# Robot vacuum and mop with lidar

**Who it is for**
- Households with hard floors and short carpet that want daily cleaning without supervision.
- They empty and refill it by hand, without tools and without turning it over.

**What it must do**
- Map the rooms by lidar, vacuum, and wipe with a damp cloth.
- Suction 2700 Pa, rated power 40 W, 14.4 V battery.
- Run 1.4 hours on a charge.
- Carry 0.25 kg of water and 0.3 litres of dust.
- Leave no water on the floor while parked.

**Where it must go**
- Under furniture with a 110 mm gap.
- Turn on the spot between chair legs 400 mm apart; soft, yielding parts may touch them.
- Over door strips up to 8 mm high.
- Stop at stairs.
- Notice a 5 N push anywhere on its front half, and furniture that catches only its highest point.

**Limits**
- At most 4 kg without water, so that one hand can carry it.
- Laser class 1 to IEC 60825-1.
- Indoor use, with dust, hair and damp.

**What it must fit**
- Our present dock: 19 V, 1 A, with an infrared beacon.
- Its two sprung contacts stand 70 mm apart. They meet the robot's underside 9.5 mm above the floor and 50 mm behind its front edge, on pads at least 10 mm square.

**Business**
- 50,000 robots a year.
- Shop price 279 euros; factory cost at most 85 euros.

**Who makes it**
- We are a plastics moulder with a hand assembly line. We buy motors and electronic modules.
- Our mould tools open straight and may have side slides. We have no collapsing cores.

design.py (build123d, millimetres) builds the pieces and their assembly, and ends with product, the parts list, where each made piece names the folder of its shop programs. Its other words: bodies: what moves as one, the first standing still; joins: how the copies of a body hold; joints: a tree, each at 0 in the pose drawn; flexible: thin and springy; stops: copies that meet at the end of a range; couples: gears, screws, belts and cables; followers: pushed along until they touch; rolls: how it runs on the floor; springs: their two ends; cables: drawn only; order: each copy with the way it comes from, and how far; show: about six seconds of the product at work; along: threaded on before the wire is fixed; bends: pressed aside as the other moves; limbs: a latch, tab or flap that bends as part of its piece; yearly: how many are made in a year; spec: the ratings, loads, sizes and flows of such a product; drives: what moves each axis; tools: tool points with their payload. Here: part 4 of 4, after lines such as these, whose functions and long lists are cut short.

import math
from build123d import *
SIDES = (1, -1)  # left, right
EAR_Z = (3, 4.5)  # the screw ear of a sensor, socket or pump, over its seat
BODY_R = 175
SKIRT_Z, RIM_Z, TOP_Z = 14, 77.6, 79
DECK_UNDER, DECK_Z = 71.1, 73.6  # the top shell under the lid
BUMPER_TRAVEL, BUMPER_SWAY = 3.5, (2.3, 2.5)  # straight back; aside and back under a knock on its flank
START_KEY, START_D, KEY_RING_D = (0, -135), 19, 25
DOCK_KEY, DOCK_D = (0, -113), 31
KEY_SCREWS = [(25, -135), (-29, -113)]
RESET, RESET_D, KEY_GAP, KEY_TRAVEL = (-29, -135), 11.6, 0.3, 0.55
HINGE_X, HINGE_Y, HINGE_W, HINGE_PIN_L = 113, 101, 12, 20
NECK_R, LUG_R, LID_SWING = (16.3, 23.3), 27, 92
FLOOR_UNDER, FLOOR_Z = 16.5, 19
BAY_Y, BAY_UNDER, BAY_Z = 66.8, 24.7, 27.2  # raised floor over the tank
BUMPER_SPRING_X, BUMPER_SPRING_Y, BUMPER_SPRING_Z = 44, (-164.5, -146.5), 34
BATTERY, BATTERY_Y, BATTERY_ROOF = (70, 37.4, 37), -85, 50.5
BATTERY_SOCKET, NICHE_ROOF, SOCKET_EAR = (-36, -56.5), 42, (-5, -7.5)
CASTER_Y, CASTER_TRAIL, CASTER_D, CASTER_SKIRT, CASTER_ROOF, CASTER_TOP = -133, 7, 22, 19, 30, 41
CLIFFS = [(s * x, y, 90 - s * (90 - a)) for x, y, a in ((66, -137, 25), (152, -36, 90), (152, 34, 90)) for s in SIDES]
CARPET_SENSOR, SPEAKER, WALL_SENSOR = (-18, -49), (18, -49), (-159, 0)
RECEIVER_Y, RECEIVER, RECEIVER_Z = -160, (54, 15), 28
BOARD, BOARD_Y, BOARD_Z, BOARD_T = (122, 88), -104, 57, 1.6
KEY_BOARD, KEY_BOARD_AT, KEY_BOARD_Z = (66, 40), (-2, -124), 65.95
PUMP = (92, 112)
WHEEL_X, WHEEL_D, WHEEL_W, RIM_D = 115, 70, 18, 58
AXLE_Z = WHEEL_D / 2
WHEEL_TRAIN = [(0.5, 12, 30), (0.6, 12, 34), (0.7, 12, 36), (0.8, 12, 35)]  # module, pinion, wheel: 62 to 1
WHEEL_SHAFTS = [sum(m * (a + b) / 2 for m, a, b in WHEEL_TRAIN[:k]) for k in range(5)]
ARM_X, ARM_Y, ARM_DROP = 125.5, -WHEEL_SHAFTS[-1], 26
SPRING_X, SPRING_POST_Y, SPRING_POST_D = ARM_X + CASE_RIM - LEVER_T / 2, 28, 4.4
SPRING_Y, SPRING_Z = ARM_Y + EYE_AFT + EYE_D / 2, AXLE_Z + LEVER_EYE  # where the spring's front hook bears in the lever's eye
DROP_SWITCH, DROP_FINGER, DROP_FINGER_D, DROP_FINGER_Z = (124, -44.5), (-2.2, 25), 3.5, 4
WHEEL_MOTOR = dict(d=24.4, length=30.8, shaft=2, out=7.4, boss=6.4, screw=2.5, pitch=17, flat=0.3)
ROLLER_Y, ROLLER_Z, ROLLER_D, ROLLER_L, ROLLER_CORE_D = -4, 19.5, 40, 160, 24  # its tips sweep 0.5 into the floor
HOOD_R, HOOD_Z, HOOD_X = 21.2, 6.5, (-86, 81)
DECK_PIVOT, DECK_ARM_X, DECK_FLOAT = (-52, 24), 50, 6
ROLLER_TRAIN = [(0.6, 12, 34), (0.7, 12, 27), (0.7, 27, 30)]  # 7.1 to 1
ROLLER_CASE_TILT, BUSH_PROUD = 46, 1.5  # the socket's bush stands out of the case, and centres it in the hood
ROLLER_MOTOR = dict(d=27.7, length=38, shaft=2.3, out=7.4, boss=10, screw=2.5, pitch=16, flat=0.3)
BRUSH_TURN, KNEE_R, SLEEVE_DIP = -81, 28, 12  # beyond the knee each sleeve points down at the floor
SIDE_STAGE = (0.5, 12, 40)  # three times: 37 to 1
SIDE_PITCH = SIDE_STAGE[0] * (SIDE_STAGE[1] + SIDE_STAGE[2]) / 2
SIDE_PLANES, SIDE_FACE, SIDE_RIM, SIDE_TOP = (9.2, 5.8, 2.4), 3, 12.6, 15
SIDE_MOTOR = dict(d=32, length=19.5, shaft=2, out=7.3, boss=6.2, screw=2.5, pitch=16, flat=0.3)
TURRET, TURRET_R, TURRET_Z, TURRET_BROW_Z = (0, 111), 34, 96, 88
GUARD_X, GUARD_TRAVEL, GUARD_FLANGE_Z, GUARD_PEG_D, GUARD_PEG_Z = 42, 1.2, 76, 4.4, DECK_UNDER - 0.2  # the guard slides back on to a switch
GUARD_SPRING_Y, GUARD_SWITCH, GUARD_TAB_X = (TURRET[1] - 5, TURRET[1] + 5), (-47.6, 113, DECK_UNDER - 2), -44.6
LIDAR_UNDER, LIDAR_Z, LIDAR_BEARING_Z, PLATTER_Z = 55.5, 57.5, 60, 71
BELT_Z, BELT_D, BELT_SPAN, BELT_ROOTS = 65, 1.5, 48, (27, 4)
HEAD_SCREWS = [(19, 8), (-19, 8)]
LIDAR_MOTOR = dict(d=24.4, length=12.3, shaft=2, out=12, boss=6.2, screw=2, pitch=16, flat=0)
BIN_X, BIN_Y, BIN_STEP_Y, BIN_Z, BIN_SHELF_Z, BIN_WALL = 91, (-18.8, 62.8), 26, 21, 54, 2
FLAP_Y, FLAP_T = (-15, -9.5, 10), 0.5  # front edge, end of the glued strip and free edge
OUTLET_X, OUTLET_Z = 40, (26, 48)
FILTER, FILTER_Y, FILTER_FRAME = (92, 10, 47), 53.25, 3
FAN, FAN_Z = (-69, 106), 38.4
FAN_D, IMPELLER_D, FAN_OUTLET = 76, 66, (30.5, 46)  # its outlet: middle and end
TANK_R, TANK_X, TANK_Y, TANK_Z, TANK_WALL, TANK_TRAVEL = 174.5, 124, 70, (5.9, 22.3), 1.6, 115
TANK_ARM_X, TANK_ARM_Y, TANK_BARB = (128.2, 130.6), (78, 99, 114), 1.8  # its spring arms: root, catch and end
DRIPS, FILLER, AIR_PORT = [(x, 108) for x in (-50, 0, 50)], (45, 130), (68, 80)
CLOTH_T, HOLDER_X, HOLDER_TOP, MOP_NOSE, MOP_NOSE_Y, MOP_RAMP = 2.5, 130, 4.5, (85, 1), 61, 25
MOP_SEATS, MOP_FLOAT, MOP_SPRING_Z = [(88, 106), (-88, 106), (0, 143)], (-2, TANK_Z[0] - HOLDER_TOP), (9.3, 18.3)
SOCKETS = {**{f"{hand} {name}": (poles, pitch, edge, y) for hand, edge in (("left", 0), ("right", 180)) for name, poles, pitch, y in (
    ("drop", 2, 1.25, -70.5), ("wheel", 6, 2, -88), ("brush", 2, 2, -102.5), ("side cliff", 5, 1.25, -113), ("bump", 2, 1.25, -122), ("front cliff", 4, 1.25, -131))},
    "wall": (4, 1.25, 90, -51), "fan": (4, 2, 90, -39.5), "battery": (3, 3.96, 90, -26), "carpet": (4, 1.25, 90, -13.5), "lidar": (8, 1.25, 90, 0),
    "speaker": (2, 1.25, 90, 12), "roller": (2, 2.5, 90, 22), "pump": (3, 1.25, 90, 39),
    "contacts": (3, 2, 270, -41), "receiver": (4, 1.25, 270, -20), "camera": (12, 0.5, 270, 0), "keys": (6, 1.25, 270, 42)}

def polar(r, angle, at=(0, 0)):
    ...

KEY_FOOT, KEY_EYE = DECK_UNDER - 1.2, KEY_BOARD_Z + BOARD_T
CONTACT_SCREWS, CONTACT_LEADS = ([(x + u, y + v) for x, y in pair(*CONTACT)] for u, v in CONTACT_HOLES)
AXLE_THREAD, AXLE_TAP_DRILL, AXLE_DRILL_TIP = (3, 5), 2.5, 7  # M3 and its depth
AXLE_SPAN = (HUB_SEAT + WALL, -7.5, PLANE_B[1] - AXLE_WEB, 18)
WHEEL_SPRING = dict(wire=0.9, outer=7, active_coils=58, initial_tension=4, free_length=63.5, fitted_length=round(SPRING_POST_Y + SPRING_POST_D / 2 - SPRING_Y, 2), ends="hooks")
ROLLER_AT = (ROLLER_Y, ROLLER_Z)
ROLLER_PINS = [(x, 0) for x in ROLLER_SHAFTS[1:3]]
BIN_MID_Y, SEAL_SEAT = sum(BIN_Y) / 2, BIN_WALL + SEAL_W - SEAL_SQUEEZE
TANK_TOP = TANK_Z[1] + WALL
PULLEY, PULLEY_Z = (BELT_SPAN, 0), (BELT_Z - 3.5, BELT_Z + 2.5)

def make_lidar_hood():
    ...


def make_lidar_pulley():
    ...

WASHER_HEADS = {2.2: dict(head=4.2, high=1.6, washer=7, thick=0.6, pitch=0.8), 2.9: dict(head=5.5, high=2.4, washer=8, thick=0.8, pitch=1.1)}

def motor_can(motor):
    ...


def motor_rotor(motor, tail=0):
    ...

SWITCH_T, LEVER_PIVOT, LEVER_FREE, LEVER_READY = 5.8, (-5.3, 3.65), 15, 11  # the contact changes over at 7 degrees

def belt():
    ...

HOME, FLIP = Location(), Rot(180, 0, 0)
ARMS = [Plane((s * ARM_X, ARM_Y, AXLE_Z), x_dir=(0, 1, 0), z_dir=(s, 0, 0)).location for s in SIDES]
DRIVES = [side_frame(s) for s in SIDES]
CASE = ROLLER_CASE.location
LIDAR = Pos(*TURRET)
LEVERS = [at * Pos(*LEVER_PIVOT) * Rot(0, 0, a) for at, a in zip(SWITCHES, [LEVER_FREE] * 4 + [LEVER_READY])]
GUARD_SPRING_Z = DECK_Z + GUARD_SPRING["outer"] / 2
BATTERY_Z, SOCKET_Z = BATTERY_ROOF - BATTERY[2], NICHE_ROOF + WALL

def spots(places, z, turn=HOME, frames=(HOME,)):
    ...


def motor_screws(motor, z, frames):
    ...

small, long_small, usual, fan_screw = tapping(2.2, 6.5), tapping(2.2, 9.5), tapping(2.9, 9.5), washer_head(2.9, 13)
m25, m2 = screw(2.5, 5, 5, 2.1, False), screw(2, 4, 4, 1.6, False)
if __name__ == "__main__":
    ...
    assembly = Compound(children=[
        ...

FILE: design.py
        *[at * small for at in spots(HEAD_SCREWS, PLATTER_Z + 7, HOME, [LIDAR])],  # Head screw
        LIDAR * make_lidar_hood(),  # Lidar hood-1
        LIDAR * Pos(*PULLEY, LIDAR_UNDER) * motor_can(LIDAR_MOTOR),  # Lidar motor-1
        LIDAR * Pos(*PULLEY, LIDAR_UNDER) * motor_rotor(LIDAR_MOTOR),  # Lidar motor rotor-1
        *[at * m2 for at in motor_screws(LIDAR_MOTOR, LIDAR_Z, [LIDAR * Pos(*PULLEY)])],  # Lidar motor screw
        LIDAR * Pos(*PULLEY, PULLEY_Z[0]) * make_lidar_pulley(),  # Lidar pulley-1
        LIDAR * Pos(0, 0, BELT_Z) * belt(),  # Lidar belt-1
    ])


# ======== The product ========
UP, DOWN, LEFT, RIGHT, FORE, AFT = [0, 0, 1], [0, 0, -1], [1, 0, 0], [-1, 0, 0], [0, -1, 0], [0, 1, 0]
HANDS = [(1, "left", 1), (2, "right", -1)]  # copy number, name, side
BLACK, SATIN, DARK, GREY, WHITE = "#1f2023 plastic", "#3b3c41 plastic", "#26272a plastic", "#6f7277 plastic", "#ecebe4 plastic"


def copies(name, *numbers):
    return [f"{name}-{n}" for n in numbers]


def run(name, count, start=1):
    return copies(name, *range(start, start + count))


def one(*names, n=1):
    return [f"{name}-{n}" for name in names]


def made(material, finish, *names, **more):
    return {name: {"folder": name.lower().replace(" ", "_"), "material": material, "finish": finish, **more} for name in names}


def standard(what, *names):
    return {name: {"bought": what} for name in names}


def unit(what, **parts):
    """A bought unit: each part with its material, finish and grams."""
    return {name.replace("_", " "): {"bought": what, "material": material, "finish": finish, "grams": grams} for name, (material, finish, grams) in parts.items()}


def motor_unit(name, what, motor, grams):
    parts = unit(what, **{name: ("steel", "zinc steel", round(0.68 * grams)), name + " rotor": ("steel", "copper", round(0.32 * grams))})
    parts[name]["threads"] = [{"male": False, "d": motor["screw"], "pitch": {2: 0.4, 2.5: 0.45}[motor["screw"]], "from": [0, s * motor["pitch"] / 2, 0], "to": [0, s * motor["pitch"] / 2, -3.4]} for s in SIDES]
    return parts


def washer_screw(name, d, length, grams):
    size = WASHER_HEADS[d]
    parts = unit(f"tapping screw {d} x {length}, washer head {size['washer']}", **{name: ("steel", "zinc steel", grams)})
    parts[name]["threads"] = [{"male": True, "d": d, "pitch": -size["pitch"], "from": [0, 0, 0], "to": [0, 0, -length]}]
    return parts


def slide(name, on, at, axis, travel, **more):
    return {"name": name, "type": "slide", "on": on, "moves": name, "at": list(at), "axis": axis, "range": list(travel), **more}


def hinge(name, on, at, axis, **more):
    return {"name": name, "type": "hinge", "on": on, "moves": name, "at": list(at), "axis": axis, **more}


def mesh(follows, drive, stage, pinion_copy, wheel_copy):
    return {"follows": follows, "drive": drive, "ratio": -stage[2] / stage[1], "between": [pinion_copy, wheel_copy]}


def put(names, way=UP, travel=40, **more):
    return {"put": [names] if isinstance(names, str) else names, "from": way, "travel": travel, **more}


def group(name, first, *steps):
    return {"group": name, "steps": [{"put": [first] if isinstance(first, str) else first}, *steps]}


def place(frame, at, z=0):
    return list((frame * Pos(*at, z)).position)


def socket(name):
    """A plug on the main board, and a point just outside it."""
    _, pitch, edge, along = SOCKETS[name]
    depth = {3.96: 9, 2.5: 5}.get(pitch, 2)
    x, y = (along, BOARD_Y + polar(BOARD[1] / 2, edge)[1]) if edge % 180 else (polar(BOARD[0] / 2, edge)[0], along)
    return [(*polar(out, edge, (x, y)), BOARD_Z + BOARD_T + 2) for out in (-depth, 3)]

def lead(d, colour, points, end="frame", on="frame"):
    """A cable through points on one body; its far end may ride on another."""
    ways = [list((Vector(points[min(k + 1, len(points) - 1)]) - Vector(points[max(k - 1, 0)])).normalized()) for k in range(len(points))]
    return {"d": d, "finish": colour + " rubber", "through": [[end if k == len(points) - 1 else on, list(p), w] for k, (p, w) in enumerate(zip(points, ways))]}


def twin(d, colour, points, end="frame", on="frame"):
    """A lead and its return side by side."""
    path, side, offsets = [Vector(p) for p in points], None, []
    for k in range(len(path)):
        way = (path[min(k + 1, len(path) - 1)] - path[max(k - 1, 0)]).normalized()
        side = way.cross(Vector(UP)) if side is None else side - way * side.dot(way)
        offsets.append(side.normalized() * d / 2)
    return [lead(d, shade, [tuple(p + o * s) for p, o in zip(path, offsets)], end, on) for shade, s in zip((colour, "black"), SIDES)]


def key(name, copy, at, screw, d):
    """A key bends its arm next to the screw's eye."""
    out = (Vector(at) - Vector(screw)).normalized()
    root, tip, wide = Vector(screw) + out * 3.5, Vector(at) + out * (d / 2 + 1), out.cross(Vector(DOWN)) * (d / 2 + 1)
    corners = [sorted(pair_) for pair_ in zip(root - wide, tip + wide)][:2] + [[KEY_FOOT - 0.5, TOP_Z + 1]]
    swing = round(math.degrees(KEY_TRAVEL / (Vector(at) - root).length), 1)
    return {"name": name, "of": copy, "box": [list(c) for c in zip(*corners)], "at": [root.X, root.Y, DECK_UNDER - 0.6], "axis": list(wide.normalized()), "range": [0, swing]}


LATCH_SWING, FLAP_SWING = 5, 55
LATCHES_IN = {f"{hand} tank latch": LATCH_SWING for _, hand, _ in HANDS}
bodies = {
    "frame": ["Chassis-1"],
    "lid": ["Lid-1", *run("Catch magnet", 2, 3)],
    "bumper": one("Bumper", "Bumper strip", "Camera window", "Receiver window") + run("Strip screw", 4),
    "turret": ["Turret guard-1", *run("Guard screw", 4)],
    "turret lever": ["Switch lever-5"],
    "bin": one("Bin", "Bin door", "Door seal", "Bin flap", "Filter", "Filter mesh", "Filter gasket"),
    "tank": one("Tank", "Tank top", "Tank plug") + run("Tank valve", 4) + run("Mop screw", 3) + run("Mop spring", 3),
    "mop": one("Mop holder", "Mop cloth") + run("Hook tape", 3) + run("Loop tape", 3),
    "caster": one("Caster fork", "Caster stem", "Caster clip"),
    "caster wheel": one("Caster wheel", "Caster pin"),
    "deck": one("Brush hood", "Bellows", "Roller guard", "Floor lip", "Roller case", "Roller case cover", "Roller motor", "Socket bush", "Bearing block", "Roller bearing outer")
    + run("Roller case screw", 4) + copies("Motor screw", 5, 6) + copies("Gear pin", 7, 8),
    "roller": one("Roller core", "Socket gear", "Roller plug", "Roller pin", "Hair seal", "Roller bearing inner") + run("Roller blade", 2) + run("Bristle row", 2),
    "roller idler": ["Idler gear-1"],
    "roller cluster": ["Second gear-3"],
    "roller motor": one("Roller motor rotor", "Roller pinion"),
    "fan": ["Fan impeller-1"],
    "lidar": one("Lidar rotor", "Lidar bearing outer", "Rotor coil", "Lidar head", "Lidar lens", "Lidar hood") + run("Head screw", 2),
    "lidar motor": one("Lidar motor rotor", "Lidar pulley"),
}
joints = [
    hinge("lid", "frame", (0, HINGE_Y, DECK_Z), RIGHT, range=[0, LID_SWING], holds_by="hand"),  # two pairs of magnets hold it shut, and open it leans past centre
    slide("bumper", "frame", (0, -BODY_R, BUMPER_SPRING_Z), AFT, (0, BUMPER_TRAVEL)),  # a knock on one side also sways and yaws it
    slide("turret", "frame", (*TURRET, DECK_Z), AFT, (0, GUARD_TRAVEL)),
    hinge("turret lever", "frame", place(LEVERS[4], (0, 0), SWITCH_T / 2), DOWN, range=[-LEVER_READY, LEVER_FREE - LEVER_READY]),
    slide("bin", "frame", (0, BIN_MID_Y, DECK_Z), UP, (0, 60), after={"lid": LID_SWING}, comes_out=True),
    slide("tank", "frame", (0, 90, TANK_TOP), AFT, (0, TANK_TRAVEL), after=LATCHES_IN, comes_out=True),
    slide("mop", "tank", (0, 118, HOLDER_TOP), UP, MOP_FLOAT, lifted=True),
    hinge("caster", "frame", (0, CASTER_Y, CASTER_TOP), UP),
    hinge("caster wheel", "caster", (0, CASTER_Y + CASTER_TRAIL, CASTER_D / 2), LEFT),
    hinge("deck", "frame", (0, *DECK_PIVOT), LEFT, range=[0, DECK_FLOAT], holds_by="load"),
    hinge("roller", "deck", (0, *ROLLER_AT), LEFT),
    hinge("roller idler", "deck", place(CASE, ROLLER_PINS[1], 8), LEFT),
    hinge("roller cluster", "deck", place(CASE, ROLLER_PINS[0], 8), LEFT),
    hinge("roller motor", "deck", place(CASE, (0, 0)), LEFT),
    hinge("fan", "frame", (*FAN, FAN_Z + 20), UP),
    hinge("lidar", "frame", (*TURRET, BELT_Z), UP),
    hinge("lidar motor", "frame", place(LIDAR, PULLEY, LIDAR_UNDER), UP),
]
couples = [
    mesh("roller idler", "roller", ROLLER_TRAIN[2], "Idler gear-1", "Socket gear-1"),
    mesh("roller cluster", "roller idler", ROLLER_TRAIN[1], "Second gear-3", "Idler gear-1"),
    mesh("roller motor", "roller cluster", ROLLER_TRAIN[0], "Roller pinion-1", "Second gear-3"),
    {"follows": "lidar motor", "drive": "lidar", "between": ["Lidar pulley-1", "Lidar rotor-1"], "belt": "Lidar belt-1"},
]
drives = [
    {"joint": "roller", "by": one("Roller motor", "Roller motor rotor"), "rated": 0.06, "peak": 0.2, "speed": 6000},  # 10 mN m at 7100 rpm, 7.1 to 1; the peak is at the driver's 2.2 A
    {"joint": "fan", "by": one("Fan", "Fan impeller"), "rated": 0.01, "peak": 0.015, "speed": 108000},
    {"joint": "lidar", "by": one("Lidar motor", "Lidar motor rotor"), "rated": 0.002, "peak": 0.008, "speed": 1800},  # 0.4 mN m at 1750 rpm, 5.8 to 1
]
stops = [
    {"joint": "lid", "at": 0, "between": one("Lid", "Top shell")}, {"joint": "lid", "at": LID_SWING, "between": one("Lid", "Top shell")},
    {"joint": "bumper", "at": 0, "between": one("Bumper strip", "Chassis")}, {"joint": "bumper", "at": BUMPER_TRAVEL, "between": one("Bumper", "Chassis")},
    {"joint": "deck", "at": 0, "between": one("Brush hood", "Chassis")}, {"joint": "deck", "at": DECK_FLOAT, "between": one("Brush hood", "Top shell")},
    {"joint": "bin", "at": 0, "between": one("Bin", "Top shell")}, {"joint": "tank", "at": 0, "between": one("Tank top", "Chassis")},
    {"joint": "mop", "at": MOP_FLOAT[0], "between": one("Mop holder", "Mop screw")}, {"joint": "mop", "at": MOP_FLOAT[1], "between": one("Mop holder", "Tank")},
    *({"joint": "turret", "at": at, "between": one("Turret guard", "Top shell")} for at in (0, GUARD_TRAVEL)),
]
joins = [[f"{a}-1", f"{b}-1", how] for a, b, how in (
    ("Rear panel", "Top shell", "snap"), ("Cleaning tool", "Top shell", "rests"), ("Key ring", "Top shell", "glue"), ("Trim ring", "Rear panel", "glue"),
    ("Camera window", "Bumper", "glue"), ("Receiver window", "Bumper", "glue"), ("Battery pad", "Bottom cover", "glue"),
    ("Carpet sensor", "Chassis", "glue"), ("Speaker", "Chassis", "glue"), ("Hose socket", "Chassis", "snap"),
    ("Battery plug", "Battery socket", "press"),  # its contacts grip, and it has a latch
    ("Caster stem", "Caster fork", "press"), ("Caster pin", "Caster wheel", "press"), ("Caster clip", "Caster stem", "snap"),
    ("Bellows", "Brush hood", "press"), ("Roller guard", "Brush hood", "snap"), ("Floor lip", "Roller guard", "snap"), ("Socket bush", "Roller case", "press"),
    ("Roller pinion", "Roller motor rotor", "press"), ("Roller plug", "Roller core", "glue"), ("Roller pin", "Roller plug", "glue"), ("Roller bearing inner", "Roller pin", "press"),
    ("Roller bearing outer", "Bearing block", "press"), ("Bin door", "Bin", "snap"), ("Outlet gasket", "Duct", "glue"), ("Duct gasket", "Duct", "glue"), ("Fan gasket", "Duct", "glue"),
    ("Door seal", "Bin door", "glue"), ("Bin flap", "Bin", "glue"), ("Tank top", "Tank", "weld"), ("Tank plug", "Tank top", "snap"),
    ("Lidar bearing inner", "Lidar base", "glue"), ("Lidar bearing outer", "Lidar rotor", "glue"), ("Stator coil", "Lidar base", "glue"), ("Rotor coil", "Lidar rotor", "glue"),
    ("Light gate", "Lidar base", "glue"), ("Lidar hood", "Lidar rotor", "glue"), ("Lidar pulley", "Lidar motor rotor", "glue"))]
joins += [[magnet_, seat, "glue"] for magnet_, seat in zip(run("Catch magnet", 4), ["Top shell-1"] * 2 + ["Lid-1"] * 2)]
joins += [[valve_, seat, "snap"] for valve_, seat in zip(run("Tank valve", 4), ["Tank-1"] * 3 + ["Tank top-1"])]
joins += [[hooks, "Mop holder-1", "glue"] for hooks in run("Hook tape", 3)] + [[loops, "Mop cloth-1", "sew"] for loops in run("Loop tape", 3)]  # the cloth peels off for washing
springs = [{"copy": spring, "from": ["mop", [*at, MOP_SPRING_Z[0]]], "to": ["tank", [*at, MOP_SPRING_Z[1]]]} for spring, at in zip(run("Mop spring", 3), MOP_SEATS)]
followers = [{"joint": "turret lever", "between": ["Switch lever-5", "Turret guard-1"], "toward": 1}]
limbs = [
    key("start key", "Start key-1", START_KEY, KEY_SCREWS[0], START_D), key("dock key", "Dock key-1", DOCK_KEY, KEY_SCREWS[1], DOCK_D), key("reset key", "Dock key-1", RESET, KEY_SCREWS[1], RESET_D),
    {"name": "flap", "of": "Bin flap-1", "box": [[-40, FLAP_Y[1], -1], [40, FLAP_Y[2] + 1, 1]], "at": [0, FLAP_Y[1], BIN_SHELF_Z + BIN_WALL + FLAP_T], "axis": LEFT, "range": [0, FLAP_SWING]},
]
modules, fitting = [], []

# Pack: 14.4 V, 3.3 Ah, through a 15 A plug, a 10 A socket and an 8 A fuse to the main switch, a MOSFET that the start key closes and the controller holds.
#   All drives stalled take 7.1 A. The reset key opens the switch, and so does the controller when idle or low; off, the pack gives 0.06 mA.
# Dock: 19 V, 1 A through the contacts to a BQ24650 charger (16.8 V, 0.8 A) on the pack's side of that switch, and through a diode to the logic.
# Logic: 3.3 V and 5 V, 2 A each, from two step-down converters, 5 V only while it works; 1.2 V, 1.8 V and 3 V for the mapping processor.
# Wheel motors: 14.4 V, a DRV8871 bridge each, limited to 1 A (2 A plugs), with their encoders on 3.3 V in the same six-core lead.
# Roller (limited to 2.2 A, 3 A plug) and side brushes (0.3 A each): 14.4 V, a DRV8870 bridge each, whose shunt the controller reads; two-core leads.
#   These bridges drive one way; the left brush's socket is crossed, so that both brushes sweep inward.
# Pump and lidar motor: 5 V, 0.2 A each, a low-side MOSFET and a diode. Fan: 14.4 V, 1.7 A, with its own driver; PWM and speed in its four-core lead.
# Lidar coil, data, light gate, lidar motor and turret switch: one eight-core lead that branches under the turret. Camera: flat cable to the mapping processor.
# Cliff, wall and carpet sensors, receiver board, bump, drop and turret switches and keys: 3.3 V, inputs of the controller, which stops the drives at a cliff, a drop or a key.
# The two leads to the top shell have service loops: they are plugged in with the shell held 70 above its seat.
# Each lead is drawn as a pair whatever its cores, and the camera's flat cable and the pump's hose as round ones
over_housing = [(60, -57.5, 63), (100, -57.5, 63), (110, -48, 63), (115, -38, 62), (124, -35, 60), (130, -30, 57.5), (130.1, -15, 56.5), (130.1, 10, 56.5), (130.1, 30, 57)]
service_loop = [(2, -51, 63), (10, -45, 66.5), (20, -38, 67.5), (17, -28, 67.5), (0, -27, 67.5), (-18, -36, 67.5), (-34, -47, 67.5), (-47, -45, 67.5), (-52, -33, 67.5), (-62, -24.5, 68)]
round_well = [(x, y, 68) for x, y in ((-74, -22.9), (-86, -22.9), (-95, -20.5), (-97.9, -12), (-97.9, -3), (-97.9, 22), (-97.9, 46), (-97.9, 56), (-95, 64.5), (-86, 66.9), (-77, 66.9), (-67, 66.9))]
under_turret = lambda u, v: [(u * 3, TURRET[1] + v * 3, 52), (u, TURRET[1] + v, 54.5), (u, TURRET[1] + v, LIDAR_Z)]
cables = [
    *twin(1, "grey", socket("wall") + [(-56, -50, 62), (-75, -45, 63), (-110, -44, 67), (-138, -40, 68.5), (-153, -28, 62), (-159, -10, 46), (-159, -4, 32.5)]),
    *twin(1.6, "orange", socket("fan") + [(-44, -46, 60), (-62, -36, 58), (-86, -31, 58), (-98, -23, 58), (-99.6, -8, 58), (-99.6, 22, 58), (-99.6, 54, 58), (-96, 70, 59), (-80, 80, 62), (FAN[0] - 1, 88, 62.3), (FAN[0], FAN[1] - 11.5, 62.3)]),
    *twin(1.4, "grey", socket("lidar") + service_loop + round_well + [(-58, 70, 65), (-50, 77, 58), (-31, 90, 54.6), (-14, 101, 51)] + under_turret(0, -1.8)),
    *twin(1, "yellow", [(55, 111, 43.2), (50, 107, 39), (34, 106, 40), (16, 109, 47)] + under_turret(2, 0)),  # its branches: the lidar motor
    *twin(0.6, "green", [(GUARD_SWITCH[0] - 5, GUARD_SWITCH[1] + 5, GUARD_SWITCH[2] - 2.9), (-51.5, 122, 65), (-45, 125, 59), (-30, 126, 54.4), (-12, 124, 51.5)] + under_turret(0, 2.2)),  # and the turret's switch
    *twin(2, "red", socket("battery") + [(-26, -51, 60.5), (-29, -46, 58.5), (-34.5, -48.5, 56.5), (-36, -55, 54), (*BATTERY_SOCKET, SOCKET_Z + EAR_Z[1])]),
    *twin(2, "red", [(-33, BATTERY_Y + BATTERY[1] / 2, 38), (-33.5, -63.8, 35), (-34, -63.3, 28), (-35, -63, 21), (-35.5, -59.5, 18), (-36, -56.8, 22), (*BATTERY_SOCKET, SOCKET_Z - 16)]),  # the pack's own lead
    *twin(1, "white", socket("carpet") + [(-14.5, -51, 57), (-17, -49, 42), (*CARPET_SENSOR, FLOOR_Z + 5)]),
    *twin(1, "red", socket("speaker") + [(13, -51, 57), (17, -49, 42), (*SPEAKER, FLOOR_Z + 5.6)]),
    *twin(1.4, "red", socket("roller") + [(24, -48, 61), (31, -39, 63), (39, -37, 63), (45, -37, 63)], "deck"),
    *twin(1, "blue", socket("pump") + [(45, -55.5, 62.5)] + over_housing + [(124, 48, 54), (106, 68, 40), (94, 77, 36.7), (PUMP[0], PUMP[1] - 28, BAY_Z + 9.5)]),
    lead(3, "white", [(PUMP[0], PUMP[1] + 19, BAY_Z + 9.5), (90, 139, 38.2), (80, 143, 42.2), (70, 134, 44.2), (69, 110, 44.2), (68, 90, 44.2), (68, 81.5, 40.2), (*AIR_PORT, BAY_Z + 6.5)]),  # the pump's hose to the tank
    lead(1.2, "red", socket("contacts") + [(-42, -154, 55), (-42, -149, 48), (-39, -135, 42), (-39, -116, 33), (*CONTACT_LEADS[1], 22), (*CONTACT_LEADS[1], FLOOR_UNDER)]),
    lead(1.2, "black", socket("contacts") + [(-40.5, -154, 56), (-38, -146, 51), (-20, -124, 47), (18, -118, 42), (30, -114, 33), (*CONTACT_LEADS[0], 22), (*CONTACT_LEADS[0], FLOOR_UNDER)]),
    *twin(1, "green", socket("receiver") + [(-20, -153, 56), (-20, -152, 47), (-20, -154, 41), (-20, RECEIVER_Y + BOARD_T, 39.5)]),
    *twin(0.6, "green", [(x, TURRET[1], z) for x, z in ((-29.8, 58.8), (-34.5, 57.8), (-33, 54.6), (-24, 54.4), (-14, 53.5), (-4, 54), (-2.2, LIDAR_Z))]),  # light gate to the coil's driver
    *twin(0.4, "red", [(x, TURRET[1], z) for x, z in ((4, 68.2), (1.8, 68.8), (1.2, PLATTER_Z))], "lidar", "lidar"),  # receiving coil to the head
    lead(0.3, "white", socket("camera") + [(0, -153, 59), (0, -155, 58.5)]),
    *twin(1, "yellow", socket("keys") + [(42, -154.5, 64), (43, -151, 68), (52, -136, 68.5), (62, -114, 68.5), (60, -99, 68.5), (49, -97, 68.5), (43, -108, 68.5), (40, -120, 69), (35, -124, 69), (30, KEY_BOARD_AT[1], 69)]),
]

for n, hand, s in HANDS:
    arm, drive, out, inward = ARMS[n - 1], DRIVES[n - 1], [s, 0, 0], [-s, 0, 0]
    case, housing = one(f"{hand.title()} gear case", f"{hand.title()} wheel housing")
    first, second, third, final, pinion_, cover, shaft, hub = one("First gear", "Second gear", "Third gear", "Axle gear", "Motor pinion", "Gear cover", "Axle", "Wheel hub", n=n)
    pins, side_pins, tufts = run("Gear pin", 3, 3 * n - 2), run("Side pin", 3, 3 * n - 2), run("Tuft", 3, 3 * n - 2)
    upper, lower, side_pinion = f"Side gear-{2 * n - 1}", f"Side gear-{2 * n}", f"Motor pinion-{n + 2}"
    tray, lid_, output, brush, arms_ = one("Side tray", "Side lid", "Brush gear", "Brush hub", "Brush arms", n=n)
    wheel_motor, side_motor = one("Wheel motor", "Wheel motor rotor", n=n), one("Side motor", "Side motor rotor", n=n)
    bodies |= {
        f"{hand} arm": [case, cover, *pins, *one("Pivot pin", "Wheel motor", "Encoder board", "Inner bush", "Outer bush", n=n), *run("Gear cover screw", 3, 3 * n - 2), *run("Motor screw", 2, 2 * n - 1)],
        f"{hand} wheel": [final, shaft, hub, *one("Tyre", "Hub screw", n=n)], f"{hand} third gear": [third], f"{hand} second gear": [second], f"{hand} first gear": [first],
        f"{hand} wheel motor": [wheel_motor[1], pinion_, f"Encoder magnet-{n}"],
        f"{hand} brush": [output, brush, arms_, *one("Brush screw", "Brush seal", n=n), *tufts], f"{hand} lower gear": [lower], f"{hand} upper gear": [upper], f"{hand} brush motor": [side_motor[1], side_pinion],
    }
    joints += [hinge(f"{hand} arm", "frame", place(arm, (0, 0)), LEFT, range=[-ARM_DROP, 0], lifted=True)]
    joints += [hinge(f"{hand} {name}", f"{hand} arm", place(arm, (x, 0), z), LEFT) for name, x, z in zip(("wheel motor", "first gear", "second gear", "third gear", "wheel"), WHEEL_SHAFTS, (0, 8, 8, 8, WHEEL_X - ARM_X))]
    joints += [hinge(f"{hand} {name}", "frame", place(drive, (k * SIDE_PITCH, 0), 6), UP) for k, name in enumerate(("brush motor", "upper gear", "lower gear", "brush"))]
    for name, k, pusher in ((f"{hand} bump lever", n, "Bumper-1"), (f"{hand} drop lever", n + 2, case)):
        bodies[name] = [f"Switch lever-{k}"]
        joints += [hinge(name, "frame", place(LEVERS[k - 1], (0, 0), SWITCH_T / 2), [round(v) for v in Plane(LEVERS[k - 1]).z_dir], range=[-LEVER_FREE, 0])]
        followers += [{"joint": name, "between": [f"Switch lever-{k}", pusher], "toward": 1}]
    couples += [
        mesh(f"{hand} third gear", f"{hand} wheel", WHEEL_TRAIN[3], third, final), mesh(f"{hand} second gear", f"{hand} third gear", WHEEL_TRAIN[2], second, third),
        mesh(f"{hand} first gear", f"{hand} second gear", WHEEL_TRAIN[1], first, second), mesh(f"{hand} wheel motor", f"{hand} first gear", WHEEL_TRAIN[0], pinion_, first),
        mesh(f"{hand} lower gear", f"{hand} brush", SIDE_STAGE, lower, output), mesh(f"{hand} upper gear", f"{hand} lower gear", SIDE_STAGE, upper, lower),
        mesh(f"{hand} brush motor", f"{hand} upper gear", SIDE_STAGE, side_pinion, upper),
    ]
    drives += [
        {"joint": f"{hand} wheel", "by": wheel_motor, "rated": 0.25, "peak": 0.8, "speed": 480},  # 5 mN m at 5000 rpm, 62 to 1
        {"joint": f"{hand} brush", "by": side_motor, "rated": 0.035, "peak": 0.15, "speed": 1080},  # 1.2 mN m at 6700 rpm, 37 to 1; the peak is at the driver's 0.3 A
    ]
    stops += [{"joint": f"{hand} arm", "at": at, "between": [case, housing]} for at in (0, -ARM_DROP)]
    springs += [
        {"copy": f"Wheel spring-{n}", "from": [f"{hand} arm", [s * SPRING_X, SPRING_Y, SPRING_Z]], "to": ["frame", [s * SPRING_X, SPRING_Y + WHEEL_SPRING["fitted_length"], SPRING_Z]]},
        {"copy": f"Bumper spring-{n}", **{end: [body, [s * BUMPER_SPRING_X, y, BUMPER_SPRING_Z]] for end, body, y in zip(("from", "to"), ("bumper", "frame"), BUMPER_SPRING_Y)}},
        {"copy": f"Guard spring-{n}", **{end: [body, [s * GUARD_X, y, GUARD_SPRING_Z]] for end, body, y in zip(("from", "to"), ("turret", "frame"), GUARD_SPRING_Y)}},
    ]
    arm_x = sorted(s * x for x in (TANK_ARM_X[0] - 1, TANK_ARM_X[1] + 3))
    limbs += [{"name": f"{hand} tank latch", "of": "Tank-1", "box": [[arm_x[0], TANK_ARM_Y[0] + 2, 0], [arm_x[1], TANK_ARM_Y[2] + 5, FLOOR_UNDER]],
               "at": [s * sum(TANK_ARM_X) / 2, TANK_ARM_Y[0] + 2, 11], "axis": [0, 0, s], "range": [0, LATCH_SWING]}]
    joins += [[a, b, "press"] for a, b in [
        (f"Inner bush-{n}", case), (f"Outer bush-{n}", cover), (pinion_, wheel_motor[1]), (final, shaft), (side_pinion, side_motor[1]), (f"Roller blade-{n}", "Roller core-1")]]
    joins += [[f"Tyre-{n}", hub, "overmould"], [arms_, brush, "overmould"], *([t, arms_, "overmould"] for t in tufts), [f"Bristle row-{n}", "Roller core-1", "glue"]]
    modules += [
        group(f"{hand} axle", shaft, put(final, out, 15)),
        group(f"{hand} cover", cover, put(f"Outer bush-{n}", inward, 10), put(f"Pivot pin-{n}", out, 15)),
        group(f"{hand} tyre", hub, put(f"Tyre-{n}", inward, 25)),  # the tyre is moulded on
        group(f"{hand} arm", case, put(f"Inner bush-{n}", inward, 12), put(pins, out, 20), put([*wheel_motor, *one("Encoder board", "Encoder magnet", n=n)], inward, 40),
              put(run("Motor screw", 2, 2 * n - 1), out, 20), put(pinion_, out, 15), put([first, third], out, 20), put(second, out, 20), put(f"@{hand} axle", out, 40),
              put(f"@{hand} cover", out, 10), put(run("Gear cover screw", 3, 3 * n - 2), out, 12), put(f"@{hand} tyre", inward, 25), put(f"Hub screw-{n}", inward, 14)),
        group(f"{hand} side lid", lid_, put(side_motor, UP, 15), put(run("Motor screw", 2, 2 * n + 5), DOWN, 15), put(side_pinion, DOWN, 12)),
        group(f"{hand} side drive", tray, put(side_pins[:2], UP, 18), put(output, UP, 30), put(side_pins[2], UP, 16), put(lower, UP, 16), put(upper, UP, 14), put(f"@{hand} side lid", UP, 20), put(run("Side lid screw", 2, 2 * n - 1), UP, 12)),
        # hub and tufts are laid in the mould, and the arms are moulded round them
        group(f"{hand} brush", brush, put(arms_, UP, 10, in_place="poured"), *(put(t, [*polar(1, BRUSH_TURN + 120 * k), 0], 15) for k, t in enumerate(tufts))),
    ]
    fitting += [
        put(f"@{hand} arm", UP, 70), put(housing, UP, 50), put(run("Housing screw", 3, 3 * n - 2)), put(one("Microswitch", "Switch lever", n=n + 2), UP, 20), put(f"Switch screw-{n + 2}", UP, 15), put(f"Wheel spring-{n}", UP, 20),
        put(f"@{hand} side drive", UP, 60), put(run("Side drive screw", 2, 2 * n - 1)), put(one("Microswitch", "Switch lever", n=n), UP, 30), put(f"Switch screw-{n}", UP, 15),
    ]
    flip = lambda points: [(s * x, y, z) for x, y, z in points]
    cables += [
        *twin(1.6, "orange", socket(f"{hand} wheel") + flip([(74, -87.5, 60), (82, -85, 55), (84, -79, 45), (85.5, -72, 37.5), (90.3, -69, AXLE_Z)]), f"{hand} arm"),
        *twin(1, "blue", socket(f"{hand} drop") + flip([(70, -65, 60), (82, -63, 59), (103, -60, 58.5), (108, -48, 58), (111, -39, 57.9), (116, -37, 57.9), (DROP_SWITCH[0] - 5, DROP_SWITCH[1] + 5, 57.9)])),
        *twin(1.1, "red", socket(f"{hand} brush") + flip([(76, -103, 60.5), (83, -103, 58), (85, -103, FLOOR_Z + SIDE_TOP + SIDE_MOTOR["length"])])),
        *twin(1, "white", socket(f"{hand} side cliff") + flip([(85, -110, 62), (118, -86, 65), (141, -71, 65), (150, -56, 58), (152, -41, 40), (*CLIFFS[2][:2], FLOOR_Z + 7)])),
        *twin(1, "white", flip([(152, -33, FLOOR_Z + 7), (152, -31, 34), (151.5, -22, 43), (151.5, 0, 44), (151.5, 20, 43), (152, 31, 35), (*CLIFFS[4][:2], FLOOR_Z + 7)])),  # its branch to the rear cliff sensor
        *twin(1, "green", socket(f"{hand} bump") + flip([(71, -121, 56), (76, -119, 45), (78, -119, 36), (79, -121.5, 33.9)])),
        *twin(1, "white", socket(f"{hand} front cliff") + flip([(68, -133, 56), (67, -136, 42), (*CLIFFS[0][:2], FLOOR_Z + 7)])),
    ]

order = modules + [
    group("caster", "Caster fork-1", put("Caster stem-1", DOWN, 30), put("Caster clip-1", UP, 5), put("Caster wheel-1", DOWN, 25), put("Caster pin-1", LEFT, 35)),
    group("roller drive", "Roller case-1", put("Socket bush-1", RIGHT, 10), put(copies("Gear pin", 7, 8), LEFT, 20), put(one("Roller motor", "Roller motor rotor"), RIGHT, 15),
          put(copies("Motor screw", 5, 6), LEFT, 20), put("Roller pinion-1", LEFT, 15), put("Second gear-3", LEFT, 20), put("Socket gear-1", LEFT, 22), put("Idler gear-1", LEFT, 12),
          put("Roller case cover-1", LEFT, 10), put(run("Roller case screw", 2), LEFT, 12)),
    group("deck", "Brush hood-1", put("@roller drive", LEFT, 50), put(run("Roller case screw", 2, 3), LEFT, 25), put("Bellows-1", UP, 12)),
    group("bearing block", "Bearing block-1", put(one("Roller bearing inner", "Roller bearing outer"), LEFT, 8)),
    group("roller", "Roller core-1", *(put(f"Roller blade-{n}", [0, *polar(s, 90 - ROLLER_CASE_TILT)], 12) for n, _, s in HANDS), *(put(f"Bristle row-{n}", [0, *polar(s, -ROLLER_CASE_TILT)], 15) for n, _, s in HANDS),
          put(one("Roller plug"), RIGHT, 15), put("Roller pin-1", RIGHT, 15), put("Hair seal-1", RIGHT, 10), put("@bearing block", RIGHT, 12)),
    group("guard", "Roller guard-1", put("Floor lip-1", DOWN, 10)),
    group("fan", one("Fan", "Fan impeller"), put(run("Fan mount", 2) + run("Fan sleeve", 2), UP, 10)),
    group("duct", "Duct-1", put("Outlet gasket-1", FORE, 10), put("Fan gasket-1", UP, 20), put("Duct gasket-1", DOWN, 10)),
    group("rotor", "Lidar rotor-1", put("Rotor coil-1", DOWN, 15), put(one("Lidar head", "Lidar lens"), UP, 15), put(run("Head screw", 2), UP, 20), put("Lidar hood-1", UP, 25)),
    group("lidar", "Lidar base-1", put(one("Stator coil", "Light gate"), UP, 15), put(one("Lidar bearing inner", "Lidar bearing outer"), UP, 12), put(one("Lidar motor", "Lidar motor rotor"), DOWN, 15),
          put(run("Lidar motor screw", 2), UP, 15), put("Lidar pulley-1", UP, 12), put("@rotor", UP, 15), {"put": ["Lidar belt-1"], "in_place": "wound"}),  # the belt is stretched over both wheels
    group("top", "Top shell-1", put("Turret guard-1", UP, 25), put(run("Guard screw", 4), DOWN, 60), put(one("Microswitch", "Switch lever", n=5), DOWN, 60), put("Switch screw-5", DOWN, 60),
          put("@lidar", DOWN, 80), put(run("Lidar screw", 3), DOWN),
          put(one("Key ring", "Cleaning tool") + run("Catch magnet", 2), UP, 12), put(one("Start key", "Dock key"), DOWN, 45), put("Key board-1", DOWN), put(run("Key screw", 2), DOWN)),
    group("lid", "Lid-1", put(run("Catch magnet", 2, 3), DOWN, 10), put("Hinge pin-1", LEFT, 25), put("Hinge pin-2", RIGHT, 25)),
    group("bumper", "Bumper-1", put(one("Camera window", "Receiver window"), FORE, 10)),
    group("panel", "Rear panel-1", put("Trim ring-1", UP, 10)),
    group("door", "Bin door-1", put("Door seal-1", DOWN, 25)),
    group("bin", "Bin-1", put("Bin flap-1", UP, 25), put(one("Filter", "Filter mesh", "Filter gasket"), UP, 55), put("@door", UP, 20)),
    group("tank top", "Tank top-1", put(["Tank plug-1", "Tank valve-4"], UP, 10)),
    group("tank", "Tank-1", put(run("Tank valve", 3), UP, 20), put("@tank top", UP, 15), put(run("Mop spring", 3), DOWN, 16), put("Mop holder-1", DOWN, 16), put(run("Mop screw", 3), DOWN, 12),
          put(run("Hook tape", 3) + run("Loop tape", 3), DOWN, 8), put("Mop cloth-1", DOWN, 8)),
    group("cover", "Bottom cover-1", put("Battery pad-1", UP, 10)),
    {"put": ["Chassis-1"]},
    put("@caster", DOWN, 35), put(run("Charging contact", 2), DOWN, 15), put(run("Contact screw", 2), DOWN, 15),
    put(run("Cliff sensor", 6) + one("Carpet sensor", "Wall sensor", "Speaker", "Pump", "Hose socket", "Receiver board", "Battery socket"), UP, 55),
    put(run("Sensor screw", 7) + one("Pump screw", "Socket screw"), UP, 55),
    *fitting,
    put("@deck", UP, 70), {"put": run("Pivot cap", 2), "path": [[0, 0, 6], [0, -4.5, 0], [0, 0, 45]]}, put(run("Pivot screw", 2), UP, 55),
    put("@duct"), put(run("Duct screw", 2)), put("@fan"), put(run("Fan screw", 2)),
    put(["Camera-1", *run("Camera lens", 2), *run("Camera lamp", 2)], UP, 25), put(run("Camera screw", 2)), put("Main board-1", UP, 20), put(run("Board screw", 4), UP, 20),
    put("@top", UP, 70), put(run("Shell screw", 6), UP, 25), put("@bin", UP, 60), put("@lid", UP, 45, turn={"at": [0, HINGE_Y, DECK_Z], "axis": RIGHT, "angle": 20}),
    put(run("Guard spring", 2), UP, 25), put("@panel", UP, 30),
    put(run("Bumper spring", 2), FORE, 25), put("@bumper", FORE, 200), put("Bumper strip-1", DOWN, 25), put(run("Strip screw", 4), DOWN, 20),
    put("Battery plug-1", DOWN, 35), put("Battery-1", DOWN, 50), put("@cover", DOWN, 20), put(run("Cover screw", 6), DOWN, 20),
    {"put": ["@roller"], "path": [[-4.8, 0, 0], [0, 0, -45]]}, put("@guard", DOWN, 20),
    put(run("Brush seal", 2), DOWN, 12), put("@left brush", DOWN, 12), put("@right brush", DOWN, 12), put(run("Brush screw", 2), DOWN, 15),
    put("@tank", AFT, 130),
]

SWEEP = lambda k: {"lidar": 720 * k, "left brush": -720 * k, "right brush": 720 * k, "roller": 1080 * k, "fan": 1800 * k}
product = {
    "name": "Robot vacuum and mop with lidar",
    "yearly": 50000,
    "pieces": {
        **made("ABS", SATIN, "Lid", "Rear panel", "Start key", "Dock key"),
        **made("ABS", DARK, "Top shell", "Bumper"),
        **made("PC-ABS", DARK, "Turret guard", "Chassis", "Bottom cover"),
        **made("ABS", BLACK, "Bumper strip", "Lidar hood", "Lidar base", "Lidar rotor", "Left wheel housing", "Right wheel housing", "Left gear case", "Right gear case", "Gear cover",
               "Wheel hub", "Side lid", "Brush hood", "Roller case", "Duct", "Mop holder"),
        **made("ABS", GREY, "Roller guard", "Roller core", "Roller plug", "Bin door", "Tank", "Tank top"),
        **made("ABS", "#f2f2f2 paint", "Trim ring", "Key ring"),
        **made("PC", "clear", "Camera window", "Bin"),
        **made("PC", "#060607 plastic", "Receiver window"),
        **made("acetal (POM)", WHITE, "Motor pinion", "Roller pinion", "Second gear", "Axle gear", "Socket gear", "Side gear", "Pivot cap", "Bearing block"),
        **made("PA6", "#d9cfae plastic", "First gear", "Third gear", "Idler gear", "Brush gear"),
        **made("PA6", BLACK, "Caster fork", "Caster wheel", "Roller case cover"), **made("acetal (POM)", BLACK, "Side tray"),
        **made("PP", BLACK, "Brush hub"), **made("PP", GREY, "Cleaning tool"),
        **made("rubber", "black rubber", "Bin flap"), **made("TPE", "#111112 rubber", "Brush arms", "Bellows", "Floor lip"), **made("TPE", "#4a4b4e rubber", "Tyre"), **made("TPE", "#d6a21e rubber", "Roller blade"),
        **made("silicone", "#3f6fb5 rubber", "Tank plug"),
        **made("foam", "dark grey foam", "Outlet gasket", "Duct gasket", "Fan gasket", "Door seal", "Battery pad"),
        **made("felt", "#aab4bd felt", "Mop cloth", "Hair seal", "Brush seal"),
        **made("cold-heading steel C10C", "zinc steel", "Caster stem"),
        **made("cold-heading steel C10C", "zinc steel", "Axle", threads=[{"male": False, "d": AXLE_THREAD[0], "pitch": 0.5, "from": [0, 0, AXLE_SPAN[0]], "to": [0, 0, AXLE_SPAN[0] + AXLE_THREAD[1]]}]),
        **made("spring steel", "spring steel", "Wheel spring", "Bumper spring", "Guard spring", "Mop spring"),
        **made("brass C260", "nickel", "Charging contact"), **made("brass C360", "brass", "Lidar pulley"),
        **made("FR4", "green", "Main board", "Key board", "Receiver board"),
        **standard("TAPPING 2.9x9.5", "Cover screw", "Shell screw", "Camera screw", "Board screw", "Housing screw", "Side drive screw", "Pivot screw", "Duct screw", "Lidar screw"),
        **standard("TAPPING 2.2x9.5", "Key screw", "Strip screw", "Brush screw", "Side lid screw"), **standard("TAPPING 1.8x10", "Switch screw"),
        **standard("TAPPING 2.2x6.5", "Contact screw", "Gear cover screw", "Roller case screw", "Head screw", "Sensor screw", "Pump screw", "Socket screw"),
        **standard("ISO7045 M3x6", "Hub screw"), **standard("ISO7045 M2.5x5", "Motor screw"), **standard("ISO7045 M2x4", "Lidar motor screw"),  # all with a locking patch
        **washer_screw("Guard screw", 2.2, 4.5, 0.3), **washer_screw("Mop screw", 2.2, 6.5, 0.4),
        **washer_screw("Fan screw", 2.9, 13, 1.1),  # its head covers the grommet and laps the fan's ear
        "Caster clip": {"bought": "wire grip ring 4 x 0.4", "material": "spring steel", "finish": "spring steel", "grams": 0.01, "flexible": True},
        **unit("pin 3 x 20, knurled in the middle", Caster_pin=("steel", "zinc steel", 1.1)),
        **standard("ISO2338 2x16", "Gear pin"), **standard("ISO2338 2x14", "Side pin"), **standard("ISO2338 4x12", "Pivot pin"), **standard("ISO2338 2.5x20", "Hinge pin"),
        **standard("ISO2338 3x14", "Roller pin"), **standard("MAGNET 6x2", "Catch magnet"),
        **standard("BEARING 6805", "Lidar bearing inner", "Lidar bearing outer"), **standard("BEARING 683", "Roller bearing inner", "Roller bearing outer"),
        **unit("sintered bronze bush 6 x 9 x 6", Inner_bush=("bronze", "bronze", 1.4)), **unit("sintered bronze bush 4 x 7 x 3", Outer_bush=("bronze", "bronze", 0.5)),

        **unit("sintered bronze bush 12 x 15 x 6", Socket_bush=("bronze", "bronze", 2.6)),
        **motor_unit("Wheel motor", "DC motor 370, 14.4 V 4 W, with Hall encoder", WHEEL_MOTOR, 56),
        **unit("DC motor 370, 14.4 V 4 W, with Hall encoder", Encoder_board=("FR4", "green plastic", 2), Encoder_magnet=("ferrite", "dark grey plastic", 1)),
        **motor_unit("Roller motor", "DC motor 385, 14.4 V 10 W", ROLLER_MOTOR, 76), **motor_unit("Side motor", "DC motor 500, 14.4 V 1.5 W", SIDE_MOTOR, 46),
        **motor_unit("Lidar motor", "DC motor 300, 5 V 0.4 W", LIDAR_MOTOR, 22),
        **unit("brushless motor with blower fan, 14.4 V 24 W 2700 Pa", Fan=("PBT", BLACK, 85), Fan_impeller=("PC", GREY, 45)),
        **unit("rubber grommet 3 x 8 x 5 with steel sleeve", Fan_mount=("rubber", "black rubber", 0.2), Fan_sleeve=("steel", "zinc steel", 0.2)),
        **unit("silicone hose socket 4 x 8", Hose_socket=("silicone", "white rubber", 0.4)), **unit("silicone slit valve 4 mm, opens at 1 kPa", Tank_valve=("silicone", "white rubber", 0.1)),
        **unit("diaphragm air pump 5 V 1 W", Pump=("ABS", WHITE, 20)),
        **unit("Li-ion battery pack, four 18650 cells, 14.4 V 3300 mAh, with protection board and thermistor", Battery=("steel", "#2a6fd0 plastic", 210)),
        **unit("panel socket, three poles, 15 A", Battery_socket=("PA6", WHITE, 2)), **unit("plug, three poles, 15 A", Battery_plug=("PA6", WHITE, 1.5)),
        **unit("pleated HEPA filter 92 x 47 x 10 with mesh and foam gasket", Filter=("PP", WHITE, 14), Filter_mesh=("PA6", GREY, 0.4), Filter_gasket=("foam", "dark grey foam", 0.3)),
        **unit("twin camera module with infrared lamps 3.3 V 0.4 W", Camera=("ABS", "#55535b plastic", 16), Camera_lens=("glass", "#1a1c26 plastic", 0.3), Camera_lamp=("PC", "#b9bcc0 plastic", 0.1)),
        **unit("laser triangulation head, class 1, 5 V", Lidar_head=("PC", "#0c0c0d plastic", 24), Lidar_lens=("glass", "chrome", 0.3)),
        **unit("power coil with driver and data receiver 5 V", Stator_coil=("ferrite", "copper", 7)), **unit("receiving coil 5 V", Rotor_coil=("ferrite", "copper", 2)),
        **unit("slotted light gate sensor", Light_gate=("PC", BLACK, 0.2)), **unit("round belt NBR 1.5 mm, 185 mm long before it is stretched", Lidar_belt=("rubber NBR", "black rubber", 0.4)),
        **unit("infrared cliff sensor 3.3 V", Cliff_sensor=("PC", "#3a1418 plastic", 2)), **unit("infrared wall sensor 3.3 V", Wall_sensor=("PC", "#3a1418 plastic", 3)),
        **unit("ultrasonic carpet sensor 3.3 V", Carpet_sensor=("aluminium", "aluminium", 3)), **unit("speaker 20 mm 8 ohm 1 W", Speaker=("steel", "blackened steel", 4)),
        **unit("hinge lever microswitch 30 V 0.1 A, spring return", Microswitch=("PBT", BLACK, 0.7), Switch_lever=("stainless steel", "stainless steel", 0.1)),
        "Tuft": {"bought": "nylon bristle tuft 3 x 50", "material": "nylon bristle", "finish": "#5c5c61 plastic", "grams": 0.2, "flexible": True},
        **unit("nylon bristle strip 154 x 8", Bristle_row=("nylon bristle", BLACK, 3)),
        **unit("hook-and-loop tape 100 x 12", Hook_tape=("PA6", BLACK, 0.4), Loop_tape=("cloth", "white felt", 0.3)),
    },
    "bodies": bodies,
    "joins": joins,
    "joints": joints,
    "stops": stops,
    "couples": couples,
    "drives": drives,
    "springs": springs,
    "followers": followers,
    "limbs": limbs,
    "bends": [["Bellows-1", "Bin-1"], ["Hose socket-1", "Tank top-1"]],
    "rolls": {"along": FORE, "wheels": [["left wheel", "Tyre-1"], ["right wheel", "Tyre-2"], ["caster wheel", "Caster wheel-1"]]},
    "tools": [{"on": "Tank-1", "at": [0, 110, sum(TANK_Z) / 2], "payload_kg": 0.25}],
    "cables": cables,
    "order": order,
    "show": [
        {"move": {"roll": 260, "flap": FLAP_SWING, **SWEEP(1)}, "seconds": 2, "steady": True},
        {"move": {"bumper": BUMPER_TRAVEL, "turret": GUARD_TRAVEL, "deck": DECK_FLOAT, "mop": MOP_FLOAT[1]}, "seconds": 0.3},
        {"move": {"roll": 0, "bumper": 0, "turret": 0, "deck": 0, "mop": 0, **SWEEP(2)}, "seconds": 1.8, "steady": True},
        {"move": {"lid": LID_SWING, "flap": 0, **LATCHES_IN}, "seconds": 0.8}, {"move": {"bin": 60, "tank": TANK_TRAVEL}, "seconds": 0.7},
        {"move": {"bin": 0, "tank": 0}, "seconds": 0.6}, {"move": {"lid": 0, **dict.fromkeys(LATCHES_IN, 0)}, "seconds": 0.6},
    ],
    "spec": {"grams": 3300, "size": [None, None, TURRET_Z], "volts": 14.4, "watts": 40, "run_hours": 1.4, "flows": [
        {"of": "air", "in": [0, ROLLER_Y - 12, HOOD_Z], "out": [0, FILTER_Y - FILTER[1], 45], "open": {"flap": FLAP_SWING}, "bore": 6},  # past the roller into the bin
        {"of": "air", "in": [0, BIN_Y[1] - 1, sum(OUTLET_Z) / 2], "out": [FAN[0] + FAN_OUTLET[0], FAN[1] + FAN_OUTLET[1] - 3, FAN_Z + 7.5], "bore": 6},  # from the filter through the fan
        {"of": "water", "in": [*FILLER, TANK_Z[0] + 5], "out": [*DRIPS[1], TANK_Z[0] - 0.5], "bore": 1},
    ]},
}
